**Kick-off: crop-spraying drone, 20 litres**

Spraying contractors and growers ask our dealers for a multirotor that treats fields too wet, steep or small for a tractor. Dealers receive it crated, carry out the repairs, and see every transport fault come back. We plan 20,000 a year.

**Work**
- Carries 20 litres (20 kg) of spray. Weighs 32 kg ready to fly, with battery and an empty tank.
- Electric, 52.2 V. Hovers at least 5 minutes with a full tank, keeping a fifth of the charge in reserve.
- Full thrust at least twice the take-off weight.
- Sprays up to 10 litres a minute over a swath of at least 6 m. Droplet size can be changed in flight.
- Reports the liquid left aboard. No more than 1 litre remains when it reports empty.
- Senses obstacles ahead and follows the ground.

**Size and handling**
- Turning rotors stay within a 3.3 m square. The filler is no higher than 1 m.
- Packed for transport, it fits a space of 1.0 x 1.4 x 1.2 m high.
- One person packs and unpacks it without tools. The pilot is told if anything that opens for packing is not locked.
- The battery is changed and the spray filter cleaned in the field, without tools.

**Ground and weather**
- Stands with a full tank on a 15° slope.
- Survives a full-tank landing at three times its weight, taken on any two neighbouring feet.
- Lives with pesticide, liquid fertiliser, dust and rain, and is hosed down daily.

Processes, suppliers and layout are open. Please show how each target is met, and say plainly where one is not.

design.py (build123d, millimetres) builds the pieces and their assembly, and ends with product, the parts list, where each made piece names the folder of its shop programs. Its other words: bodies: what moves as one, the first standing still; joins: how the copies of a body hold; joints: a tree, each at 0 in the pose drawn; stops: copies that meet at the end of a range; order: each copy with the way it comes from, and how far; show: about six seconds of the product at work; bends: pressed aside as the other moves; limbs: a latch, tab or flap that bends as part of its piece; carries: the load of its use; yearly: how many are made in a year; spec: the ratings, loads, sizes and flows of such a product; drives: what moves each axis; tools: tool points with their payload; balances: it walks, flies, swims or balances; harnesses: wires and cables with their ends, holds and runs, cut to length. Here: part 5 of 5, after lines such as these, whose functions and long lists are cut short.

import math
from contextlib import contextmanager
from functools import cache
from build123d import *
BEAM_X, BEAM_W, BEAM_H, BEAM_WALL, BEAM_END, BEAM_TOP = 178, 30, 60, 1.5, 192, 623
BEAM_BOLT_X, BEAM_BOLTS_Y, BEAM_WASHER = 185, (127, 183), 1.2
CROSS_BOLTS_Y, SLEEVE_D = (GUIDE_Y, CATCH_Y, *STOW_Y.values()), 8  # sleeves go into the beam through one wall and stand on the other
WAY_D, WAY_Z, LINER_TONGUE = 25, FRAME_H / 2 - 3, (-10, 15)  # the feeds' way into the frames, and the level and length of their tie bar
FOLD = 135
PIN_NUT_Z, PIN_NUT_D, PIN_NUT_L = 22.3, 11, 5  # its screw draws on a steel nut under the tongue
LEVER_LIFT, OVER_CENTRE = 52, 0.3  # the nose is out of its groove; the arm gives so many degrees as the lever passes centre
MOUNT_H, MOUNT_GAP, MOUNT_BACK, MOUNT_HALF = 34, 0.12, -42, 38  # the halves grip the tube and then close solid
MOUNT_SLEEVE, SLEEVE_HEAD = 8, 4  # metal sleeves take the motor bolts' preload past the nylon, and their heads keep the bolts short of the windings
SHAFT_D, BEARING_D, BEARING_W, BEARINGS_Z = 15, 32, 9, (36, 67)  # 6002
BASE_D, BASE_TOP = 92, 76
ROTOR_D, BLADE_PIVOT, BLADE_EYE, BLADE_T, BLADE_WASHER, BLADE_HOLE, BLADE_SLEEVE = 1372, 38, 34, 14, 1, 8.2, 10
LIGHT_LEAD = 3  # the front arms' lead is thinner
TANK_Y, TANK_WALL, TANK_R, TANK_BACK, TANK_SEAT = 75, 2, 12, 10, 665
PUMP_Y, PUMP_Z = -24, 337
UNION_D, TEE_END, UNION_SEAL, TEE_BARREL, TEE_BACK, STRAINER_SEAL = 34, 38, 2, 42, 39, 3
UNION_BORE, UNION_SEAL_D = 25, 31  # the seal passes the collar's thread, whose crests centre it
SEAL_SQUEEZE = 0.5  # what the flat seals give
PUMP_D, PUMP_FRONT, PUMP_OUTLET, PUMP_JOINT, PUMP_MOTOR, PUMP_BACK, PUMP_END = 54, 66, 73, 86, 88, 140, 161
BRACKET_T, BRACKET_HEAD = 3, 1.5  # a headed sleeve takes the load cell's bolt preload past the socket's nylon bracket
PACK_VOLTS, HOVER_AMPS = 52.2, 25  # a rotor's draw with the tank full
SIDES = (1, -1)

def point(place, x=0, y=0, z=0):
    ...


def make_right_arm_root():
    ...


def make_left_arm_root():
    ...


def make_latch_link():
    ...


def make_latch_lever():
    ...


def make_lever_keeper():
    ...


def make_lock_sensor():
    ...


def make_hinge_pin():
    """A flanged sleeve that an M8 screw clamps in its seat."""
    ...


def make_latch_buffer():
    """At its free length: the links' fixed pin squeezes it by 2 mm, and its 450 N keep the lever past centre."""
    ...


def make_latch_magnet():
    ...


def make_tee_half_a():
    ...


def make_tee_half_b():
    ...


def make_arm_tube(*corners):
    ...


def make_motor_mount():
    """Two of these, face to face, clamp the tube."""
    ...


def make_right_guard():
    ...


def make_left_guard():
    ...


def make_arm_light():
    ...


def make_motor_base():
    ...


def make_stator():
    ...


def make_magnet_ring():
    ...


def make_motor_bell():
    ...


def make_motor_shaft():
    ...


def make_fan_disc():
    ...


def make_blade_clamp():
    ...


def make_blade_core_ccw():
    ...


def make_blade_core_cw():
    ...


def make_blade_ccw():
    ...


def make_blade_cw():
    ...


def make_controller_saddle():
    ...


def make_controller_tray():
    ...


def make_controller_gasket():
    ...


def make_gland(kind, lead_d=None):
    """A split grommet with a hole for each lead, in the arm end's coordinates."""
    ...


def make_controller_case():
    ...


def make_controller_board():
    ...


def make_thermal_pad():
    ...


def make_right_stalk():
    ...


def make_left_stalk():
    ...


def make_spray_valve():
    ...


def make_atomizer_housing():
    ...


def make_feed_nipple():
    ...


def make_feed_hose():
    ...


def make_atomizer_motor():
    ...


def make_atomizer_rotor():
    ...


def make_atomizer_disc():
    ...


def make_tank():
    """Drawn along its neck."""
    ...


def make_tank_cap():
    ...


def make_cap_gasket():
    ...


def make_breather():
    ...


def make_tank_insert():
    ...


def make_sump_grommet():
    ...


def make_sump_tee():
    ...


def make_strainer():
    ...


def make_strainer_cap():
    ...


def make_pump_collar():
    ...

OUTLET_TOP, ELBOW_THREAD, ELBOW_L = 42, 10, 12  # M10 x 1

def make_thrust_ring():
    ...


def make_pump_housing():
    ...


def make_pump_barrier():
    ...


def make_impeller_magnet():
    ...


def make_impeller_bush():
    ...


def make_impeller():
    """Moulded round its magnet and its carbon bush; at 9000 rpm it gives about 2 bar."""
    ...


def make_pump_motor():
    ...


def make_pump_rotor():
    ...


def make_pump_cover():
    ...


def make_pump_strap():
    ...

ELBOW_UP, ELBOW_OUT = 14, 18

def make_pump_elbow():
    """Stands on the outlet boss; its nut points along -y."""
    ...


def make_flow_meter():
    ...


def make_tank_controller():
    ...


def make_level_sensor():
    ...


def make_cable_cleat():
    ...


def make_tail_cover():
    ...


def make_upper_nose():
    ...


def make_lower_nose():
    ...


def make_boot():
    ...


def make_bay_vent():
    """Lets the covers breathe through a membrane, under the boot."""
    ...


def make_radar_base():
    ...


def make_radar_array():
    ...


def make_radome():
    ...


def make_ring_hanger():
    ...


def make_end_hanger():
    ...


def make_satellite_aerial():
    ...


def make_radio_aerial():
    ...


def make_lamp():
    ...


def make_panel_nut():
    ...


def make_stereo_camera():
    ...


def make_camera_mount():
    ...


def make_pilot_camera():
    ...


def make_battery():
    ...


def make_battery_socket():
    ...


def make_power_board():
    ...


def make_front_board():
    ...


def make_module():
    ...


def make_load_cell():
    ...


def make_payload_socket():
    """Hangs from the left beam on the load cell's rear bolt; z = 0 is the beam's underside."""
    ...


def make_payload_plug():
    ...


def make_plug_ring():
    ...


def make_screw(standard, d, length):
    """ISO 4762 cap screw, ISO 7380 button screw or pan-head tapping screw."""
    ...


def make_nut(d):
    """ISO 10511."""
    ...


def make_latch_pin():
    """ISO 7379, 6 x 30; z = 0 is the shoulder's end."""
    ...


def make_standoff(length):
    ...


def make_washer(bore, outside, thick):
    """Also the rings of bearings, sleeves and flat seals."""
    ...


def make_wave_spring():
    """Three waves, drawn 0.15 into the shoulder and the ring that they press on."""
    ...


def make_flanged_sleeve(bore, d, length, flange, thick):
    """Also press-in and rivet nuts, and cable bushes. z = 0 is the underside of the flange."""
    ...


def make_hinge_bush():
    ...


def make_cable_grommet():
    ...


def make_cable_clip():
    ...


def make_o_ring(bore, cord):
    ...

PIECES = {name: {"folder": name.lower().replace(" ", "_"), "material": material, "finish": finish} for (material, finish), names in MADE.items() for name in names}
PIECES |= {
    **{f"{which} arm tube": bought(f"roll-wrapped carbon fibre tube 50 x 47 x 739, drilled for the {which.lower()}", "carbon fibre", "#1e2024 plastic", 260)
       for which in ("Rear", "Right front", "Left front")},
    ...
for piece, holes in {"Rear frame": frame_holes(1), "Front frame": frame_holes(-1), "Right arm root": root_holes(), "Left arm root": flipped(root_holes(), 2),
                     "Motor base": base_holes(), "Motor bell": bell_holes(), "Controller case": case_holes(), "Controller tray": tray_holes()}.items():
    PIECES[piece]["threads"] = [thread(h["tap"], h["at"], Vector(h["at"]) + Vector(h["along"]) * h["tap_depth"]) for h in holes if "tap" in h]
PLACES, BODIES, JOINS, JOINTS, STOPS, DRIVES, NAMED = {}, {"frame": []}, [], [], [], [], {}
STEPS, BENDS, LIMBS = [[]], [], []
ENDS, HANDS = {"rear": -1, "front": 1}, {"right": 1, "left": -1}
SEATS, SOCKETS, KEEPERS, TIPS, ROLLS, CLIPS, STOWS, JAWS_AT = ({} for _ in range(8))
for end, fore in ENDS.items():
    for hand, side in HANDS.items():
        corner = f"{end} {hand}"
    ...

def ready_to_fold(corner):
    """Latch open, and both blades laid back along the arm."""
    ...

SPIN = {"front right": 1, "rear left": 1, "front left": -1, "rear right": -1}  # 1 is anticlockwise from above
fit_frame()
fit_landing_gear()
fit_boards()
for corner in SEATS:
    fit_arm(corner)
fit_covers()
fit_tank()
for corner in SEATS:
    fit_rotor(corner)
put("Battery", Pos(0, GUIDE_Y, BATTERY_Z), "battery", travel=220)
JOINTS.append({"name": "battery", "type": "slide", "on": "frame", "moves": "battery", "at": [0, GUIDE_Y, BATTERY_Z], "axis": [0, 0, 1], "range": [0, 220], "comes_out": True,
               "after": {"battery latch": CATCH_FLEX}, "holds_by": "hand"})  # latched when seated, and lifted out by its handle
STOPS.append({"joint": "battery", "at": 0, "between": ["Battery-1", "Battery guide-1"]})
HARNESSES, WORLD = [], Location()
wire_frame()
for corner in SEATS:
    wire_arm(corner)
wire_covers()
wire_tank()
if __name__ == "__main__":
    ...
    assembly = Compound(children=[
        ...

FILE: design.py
        *[place * make_ring_hanger() for place in PLACES["Ring hanger"]],  # Ring hanger
        *[place * make_radome() for place in PLACES["Radome"]],  # Radome
        *[place * make_end_hanger() for place in PLACES["End hanger"]],  # End hanger
        *[place * make_tee_half_a() for place in PLACES["Tee half A"]],  # Tee half A
        *[place * make_tee_half_b() for place in PLACES["Tee half B"]],  # Tee half B
        *[place * make_power_board() for place in PLACES["Power board"]],  # Power board
        *[place * make_front_board() for place in PLACES["Front board"]],  # Front board
        *[place * make_right_arm_root() for place in PLACES["Right arm root"]],  # Right arm root
        *[place * make_motor_mount() for place in PLACES["Motor mount"]],  # Motor mount
        *[place * make_motor_base() for place in PLACES["Motor base"]],  # Motor base
        *[place * make_motor_bell() for place in PLACES["Motor bell"]],  # Motor bell
        *[place * make_motor_shaft() for place in PLACES["Motor shaft"]],  # Motor shaft
        *[place * make_controller_saddle() for place in PLACES["Controller saddle"]],  # Controller saddle
        *[place * make_controller_tray() for place in PLACES["Controller tray"]],  # Controller tray
        *[place * make_controller_case() for place in PLACES["Controller case"]],  # Controller case
        *[place * make_controller_gasket() for place in PLACES["Controller gasket"]],  # Controller gasket
        *[place * make_controller_board() for place in PLACES["Controller board"]],  # Controller board
        *[place * make_right_guard() for place in PLACES["Right guard"]],  # Right guard
        *[place * make_right_stalk() for place in PLACES["Right stalk"]],  # Right stalk
        *[place * make_atomizer_housing() for place in PLACES["Atomizer housing"]],  # Atomizer housing
        *[place * make_atomizer_disc() for place in PLACES["Atomizer disc"]],  # Atomizer disc
        *[place * make_left_stalk() for place in PLACES["Left stalk"]],  # Left stalk
        *[place * make_left_guard() for place in PLACES["Left guard"]],  # Left guard
        *[place * make_hinge_pin() for place in PLACES["Hinge pin"]],  # Hinge pin
        *[place * make_latch_lever() for place in PLACES["Latch lever"]],  # Latch lever
        *[place * make_latch_link() for place in PLACES["Latch link"]],  # Latch link
        *[place * make_lever_keeper() for place in PLACES["Lever keeper"]],  # Lever keeper
        *[place * make_left_arm_root() for place in PLACES["Left arm root"]],  # Left arm root
        *[place * make_lower_nose() for place in PLACES["Lower nose"]],  # Lower nose
        *[place * make_boot() for place in PLACES["Boot"]],  # Boot
        *[place * make_upper_nose() for place in PLACES["Upper nose"]],  # Upper nose
        *[place * make_tail_cover() for place in PLACES["Tail cover"]],  # Tail cover
        *[place * make_tank() for place in PLACES["Tank"]],  # Tank
        *[place * make_sump_tee() for place in PLACES["Sump tee"]],  # Sump tee
        *[place * make_strainer_cap() for place in PLACES["Strainer cap"]],  # Strainer cap
        *[place * make_pump_collar() for place in PLACES["Pump collar"]],  # Pump collar
        *[place * make_pump_housing() for place in PLACES["Pump housing"]],  # Pump housing
        *[place * make_impeller() for place in PLACES["Impeller"]],  # Impeller
        *[place * make_pump_barrier() for place in PLACES["Pump barrier"]],  # Pump barrier
        *[place * make_pump_strap() for place in PLACES["Pump strap"]],  # Pump strap
        *[place * make_pump_cover() for place in PLACES["Pump cover"]],  # Pump cover
        *[place * make_tank_cap() for place in PLACES["Tank cap"]],  # Tank cap
        *[place * make_cap_gasket() for place in PLACES["Cap gasket"]],  # Cap gasket
        *[place * make_fan_disc() for place in PLACES["Fan disc"]],  # Fan disc
        *[place * make_blade_clamp() for place in PLACES["Blade clamp"]],  # Blade clamp
        *[place * make_blade_cw() for place in PLACES["Blade CW"]],  # Blade CW
        *[place * make_blade_ccw() for place in PLACES["Blade CCW"]],  # Blade CCW
        *[place * make_blade_core_cw() for place in PLACES["Blade core CW"]],  # Blade core CW
        *[place * make_blade_core_ccw() for place in PLACES["Blade core CCW"]],  # Blade core CCW
        *[place * make_washer(5.3, SLEEVE_D, BEAM_H - BEAM_WALL) for place in PLACES["Crush sleeve"]],  # Crush sleeve
        *[place * make_washer(5.3, SLEEVE_D, BEAM_W - BEAM_WALL) for place in PLACES["Guide sleeve"]],  # Guide sleeve
        *[place * make_washer(5.3, 15, BEAM_WASHER) for place in PLACES["Beam washer"]],  # Beam washer
        *[place * make_cable_grommet() for place in PLACES["Cable grommet"]],  # Cable grommet
        *[place * make_hinge_bush() for place in PLACES["Hinge bush"]],  # Hinge bush
        *[place * make_load_cell() for place in PLACES["Load cell"]],  # Load cell
        *[place * make_payload_socket() for place in PLACES["Payload socket"]],  # Payload socket
        *[place * make_flanged_sleeve(5.3, SLEEVE_D, BRACKET_T, 14, BRACKET_HEAD) for place in PLACES["Socket sleeve"]],  # Socket sleeve
        *[place * make_radar_base() for place in PLACES["Radar base"]],  # Radar base
        *[place * make_radar_array() for place in PLACES["Radar array"]],  # Radar array
        *[place * make_battery_socket() for place in PLACES["Battery socket"]],  # Battery socket
        *[place * make_module() for place in PLACES["Radio module"]],  # Radio module
        *[place * make_module() for place in PLACES["Avionics module"]],  # Avionics module
        *[place * make_module() for place in PLACES["Spray module"]],  # Spray module
        *[place * make_arm_tube("rear right", "rear left") for place in PLACES["Rear arm tube"]],  # Rear arm tube
        *[place * make_latch_buffer() for place in PLACES["Latch buffer"]],  # Latch buffer
        *[place * make_stator() for place in PLACES["Stator"]],  # Stator
        *[place * make_washer(20.5, BEARING_D, BEARING_W) for place in PLACES["Bearing outer"]],  # Bearing outer
        *[place * make_washer(SHAFT_D, 20.4, BEARING_W) for place in PLACES["Bearing inner"]],  # Bearing inner

        *[place * make_washer(SHAFT_D + 0.1, 19, BEARINGS_Z[1] - BEARINGS_Z[0] - BEARING_W) for place in PLACES["Bearing spacer"]],  # Bearing spacer
        *[place * make_wave_spring() for place in PLACES["Wave spring"]],  # Wave spring
        *[place * make_flanged_sleeve(5.3, MOUNT_SLEEVE, 2 * MOUNT_H, 14, SLEEVE_HEAD) for place in PLACES["Motor sleeve"]],  # Motor sleeve
        *[place * make_flanged_sleeve(8, PIN_NUT_D + 0.06, PIN_NUT_L, 18, 2.5) for place in PLACES["Hinge nut"]],  # Hinge nut
        *[place * make_magnet_ring() for place in PLACES["Magnet ring"]],  # Magnet ring
        *[place * make_washer(6.4, 18, 1.6) for place in PLACES["Shaft washer"]],  # Shaft washer
        *[place * make_thermal_pad() for place in PLACES["Thermal pad"]],  # Thermal pad
        *[place * make_gland("pack") for place in PLACES["Pack grommet"]],  # Pack grommet
        *[place * make_gland("phase") for place in PLACES["Phase grommet"]],  # Phase grommet
        *[place * make_gland("tip") for place in PLACES["Atomizer grommet"]],  # Atomizer grommet
        *[place * make_gland("tip", LIGHT_LEAD) for place in PLACES["Light grommet"]],  # Light grommet
        *[place * make_arm_light() for place in PLACES["Arm light"]],  # Arm light
        *[place * make_spray_valve() for place in PLACES["Spray valve"]],  # Spray valve
        *[place * make_atomizer_motor() for place in PLACES["Atomizer motor"]],  # Atomizer motor
        *[place * make_atomizer_rotor() for place in PLACES["Atomizer rotor"]],  # Atomizer rotor
        *[place * make_feed_nipple() for place in PLACES["Feed nipple"]],  # Feed nipple
        *[place * make_feed_hose() for place in PLACES["Feed hose"]],  # Feed hose
        *[place * make_cable_clip() for place in PLACES["Cable clip"]],  # Cable clip
        *[place * make_latch_magnet() for place in PLACES["Latch magnet"]],  # Latch magnet
        *[place * make_latch_pin() for place in PLACES["Latch pin"]],  # Latch pin
        *[place * make_arm_tube("front right") for place in PLACES["Right front arm tube"]],  # Right front arm tube
        *[place * make_arm_tube("front left") for place in PLACES["Left front arm tube"]],  # Left front arm tube
        *[place * make_standoff(50) for place in PLACES["Standoff 50"]],  # Standoff 50
        *[place * make_standoff(60) for place in PLACES["Standoff 60"]],  # Standoff 60
        *[place * make_standoff(30) for place in PLACES["Standoff 30"]],  # Standoff 30
        *[place * make_lock_sensor() for place in PLACES["Lock sensor"]],  # Lock sensor
        *[place * make_bay_vent() for place in PLACES["Bay vent"]],  # Bay vent
        *[place * make_lamp() for place in PLACES["Lamp"]],  # Lamp
        *[place * make_panel_nut() for place in PLACES["Panel nut"]],  # Panel nut
        *[place * make_radio_aerial() for place in PLACES["Radio aerial"]],  # Radio aerial
        *[place * make_stereo_camera() for place in PLACES["Stereo camera"]],  # Stereo camera
        *[place * make_camera_mount() for place in PLACES["Camera mount"]],  # Camera mount
        *[place * make_pilot_camera() for place in PLACES["Pilot camera"]],  # Pilot camera
        *[place * make_satellite_aerial() for place in PLACES["Satellite aerial"]],  # Satellite aerial
        *[place * make_tank_insert() for place in PLACES["Tank insert"]],  # Tank insert
        *[place * make_sump_grommet() for place in PLACES["Sump grommet"]],  # Sump grommet
        *[place * make_strainer() for place in PLACES["Strainer"]],  # Strainer
        *[place * make_washer(36, 39.5, STRAINER_SEAL + SEAL_SQUEEZE) for place in PLACES["Strainer seal"]],  # Strainer seal
        *[place * make_washer(UNION_BORE, UNION_SEAL_D, UNION_SEAL + SEAL_SQUEEZE) for place in PLACES["Union seal"]],  # Union seal
        *[place * make_o_ring(47.5, 1.5) for place in PLACES["Pump seal"]],  # Pump seal
        *[place * make_thrust_ring() for place in PLACES["Thrust ring"]],  # Thrust ring
        *[place * make_impeller_bush() for place in PLACES["Impeller bush"]],  # Impeller bush
        *[place * make_impeller_magnet() for place in PLACES["Impeller magnet"]],  # Impeller magnet
        *[place * make_pump_motor() for place in PLACES["Pump motor"]],  # Pump motor
        *[place * make_pump_rotor() for place in PLACES["Pump rotor"]],  # Pump rotor
        *[place * make_pump_elbow() for place in PLACES["Pump elbow"]],  # Pump elbow
        *[place * make_flow_meter() for place in PLACES["Flow meter"]],  # Flow meter
        *[place * make_tank_controller() for place in PLACES["Tank controller"]],  # Tank controller
        *[place * make_level_sensor() for place in PLACES["Level sensor"]],  # Level sensor
        *[place * make_cable_cleat() for place in PLACES["Cable cleat"]],  # Cable cleat
        *[place * make_flanged_sleeve(WAY_D - 4, WAY_D + 0.08, 8, WAY_D + 3, 1.5) for place in PLACES["Feed bush"]],  # Feed bush
        *[place * make_breather() for place in PLACES["Breather"]],  # Breather
        *[place * make_payload_plug() for place in PLACES["Payload plug"]],  # Payload plug
        *[place * make_plug_ring() for place in PLACES["Plug ring"]],  # Plug ring
        *[place * make_washer(8.1, BLADE_SLEEVE, BLADE_T + 2 * BLADE_WASHER - 0.2) for place in PLACES["Blade sleeve"]],  # Blade sleeve
        *[place * make_washer(BLADE_SLEEVE + 0.2, 32, BLADE_WASHER) for place in PLACES["Blade washer"]],  # Blade washer
        *[place * make_battery() for place in PLACES["Battery"]],  # Battery
        *[place * make_screw("ISO4762", 5, 75) for place in PLACES["Cap screw M5x75"]],  # Cap screw M5x75
        *[place * make_screw("ISO4762", 5, 80) for place in PLACES["Cap screw M5x80"]],  # Cap screw M5x80
        *[place * make_screw("ISO4762", 5, 90) for place in PLACES["Cap screw M5x90"]],  # Cap screw M5x90
        *[place * make_nut(5) for place in PLACES["Locknut M5"]],  # Locknut M5
        *[place * make_screw("ISO4762", 6, 20) for place in PLACES["Cap screw M6x20"]],  # Cap screw M6x20
        *[place * make_nut(6) for place in PLACES["Locknut M6"]],  # Locknut M6
        *[place * make_screw("ISO7380", 5, 40) for place in PLACES["Button screw M5x40"]],  # Button screw M5x40
        *[place * make_screw("ISO7380", 5, 45) for place in PLACES["Button screw M5x45"]],  # Button screw M5x45
        *[place * make_screw("ISO7380", 4, 20) for place in PLACES["Button screw M4x20"]],  # Button screw M4x20
        *[place * make_screw("ISO7380", 4, 10) for place in PLACES["Button screw M4x10"]],  # Button screw M4x10
        *[place * make_screw("ISO7380", 4, 35) for place in PLACES["Button screw M4x35"]],  # Button screw M4x35
        *[place * make_nut(4) for place in PLACES["Locknut M4"]],  # Locknut M4
        *[place * make_screw("ISO4762", 5, 45) for place in PLACES["Cap screw M5x45"]],  # Cap screw M5x45
        *[place * make_screw("ISO7380", 3, 10) for place in PLACES["Button screw M3x10"]],  # Button screw M3x10
        *[place * make_screw("TAPPING", 3.5, 13) for place in PLACES["Tapping screw 3.5x13"]],  # Tapping screw 3.5x13
        *[place * make_screw("ISO4762", 4, 16) for place in PLACES["Cap screw M4x16"]],  # Cap screw M4x16
        *[place * make_screw("ISO7380", 4, 14) for place in PLACES["Button screw M4x14"]],  # Button screw M4x14
        *[place * make_screw("ISO7380", 3, 8) for place in PLACES["Button screw M3x8"]],  # Button screw M3x8
        *[place * make_screw("ISO4762", 5, 65) for place in PLACES["Cap screw M5x65"]],  # Cap screw M5x65
        *[place * make_screw("ISO7380", 6, 12) for place in PLACES["Button screw M6x12"]],  # Button screw M6x12
        *[place * make_screw("ISO7380", 3, 6) for place in PLACES["Button screw M3x6"]],  # Button screw M3x6
        *[place * make_screw("ISO7380", 4, 45) for place in PLACES["Button screw M4x45"]],  # Button screw M4x45
        *[place * make_screw("ISO7380", 4, 12) for place in PLACES["Button screw M4x12"]],  # Button screw M4x12
        *[place * make_screw("ISO4762", 5, 100) for place in PLACES["Cap screw M5x100"]],  # Cap screw M5x100
        *[place * make_screw("ISO7380", 8, 20) for place in PLACES["Button screw M8x20"]],  # Button screw M8x20
        *[place * make_screw("ISO4762", 3, 20) for place in PLACES["Cap screw M3x20"]],  # Cap screw M3x20
        *[place * make_screw("ISO7380", 4, 8) for place in PLACES["Button screw M4x8"]],  # Button screw M4x8
        *[place * make_screw("ISO7380", 3, 5) for place in PLACES["Button screw M3x5"]],  # Button screw M3x5
        *[place * make_screw("ISO7380", 8, 40) for place in PLACES["Button screw M8x40"]],  # Button screw M8x40
        *[place * make_nut(8) for place in PLACES["Locknut M8"]],  # Locknut M8
    ])


def running(turns):
    """Rotors, pumps, discs and radars after so many turns of the rotors."""
    return ({f"{corner} rotor": 360 * turns * way for corner, way in SPIN.items()} | {f"{end} radar": 180 * turns for end in ENDS}
            | {joint: 720 * turns for hand in HANDS for joint in (f"{hand} pump", f"rear {hand} disc")})


STOWED = {joint: value for corner in SEATS for joint, value in ready_to_fold(corner).items()}


def stowing(*words):
    return {joint: value + running(3).get(joint, 0) for joint, value in STOWED.items() if joint.split()[2] in words}


product = {
    "name": "Crop-spraying quadcopter, 20 litres",
    "yearly": 20000,
    "pieces": PIECES,
    "bodies": BODIES,
    "joins": JOINS,
    "joints": JOINTS,
    "stops": STOPS,
    "bends": BENDS,
    "limbs": LIMBS,
    "drives": DRIVES,
    "balances": True,
    "tools": [{"on": "Tank-1", "at": [0, TANK_Y, TANK_SEAT], "payload_kg": 20}],
    "carries": [{"on": ["Tank-1"], "newtons": 196}],
    "order": STEPS[0],
    "harnesses": HARNESSES,
    "show": [{"move": running(3) | {"camera tilt": -80}, "seconds": 3, "steady": True},
             {"move": stowing("keeper") | {f"{corner} arm": -OVER_CENTRE for corner in SEATS}, "seconds": 0.2},
             {"move": stowing("rotor", "lever"), "seconds": 0.6},
             {"move": stowing("blade", "link", "jaw"), "seconds": 0.8},
             *[{"move": {f"{end} {hand} arm": FOLD for hand in HANDS}, "seconds": 1.2} for end in ("front", "rear")],
             {"move": dict.fromkeys(stowing("keeper", "jaw"), 0), "seconds": 0.2}],
    "spec": {"grams": 32000, "volts": PACK_VOLTS,
             "loads": [{"on": "Motor base-1", "newtons": 314, "way": [0, 0, 1], "at": list(point(TIPS["rear right"], z=BASE_TOP))}],  # a rotor's full thrust
             "flows": [{"of": "water", "in": [0, TANK_BACK + 5, PUMP_Z], "out": [side * (PUMP_OUTLET - ELBOW_OUT + 2), PUMP_Y, PUMP_Z + OUTLET_TOP + ELBOW_UP], "bore": 4}
                       for side in SIDES]},
}
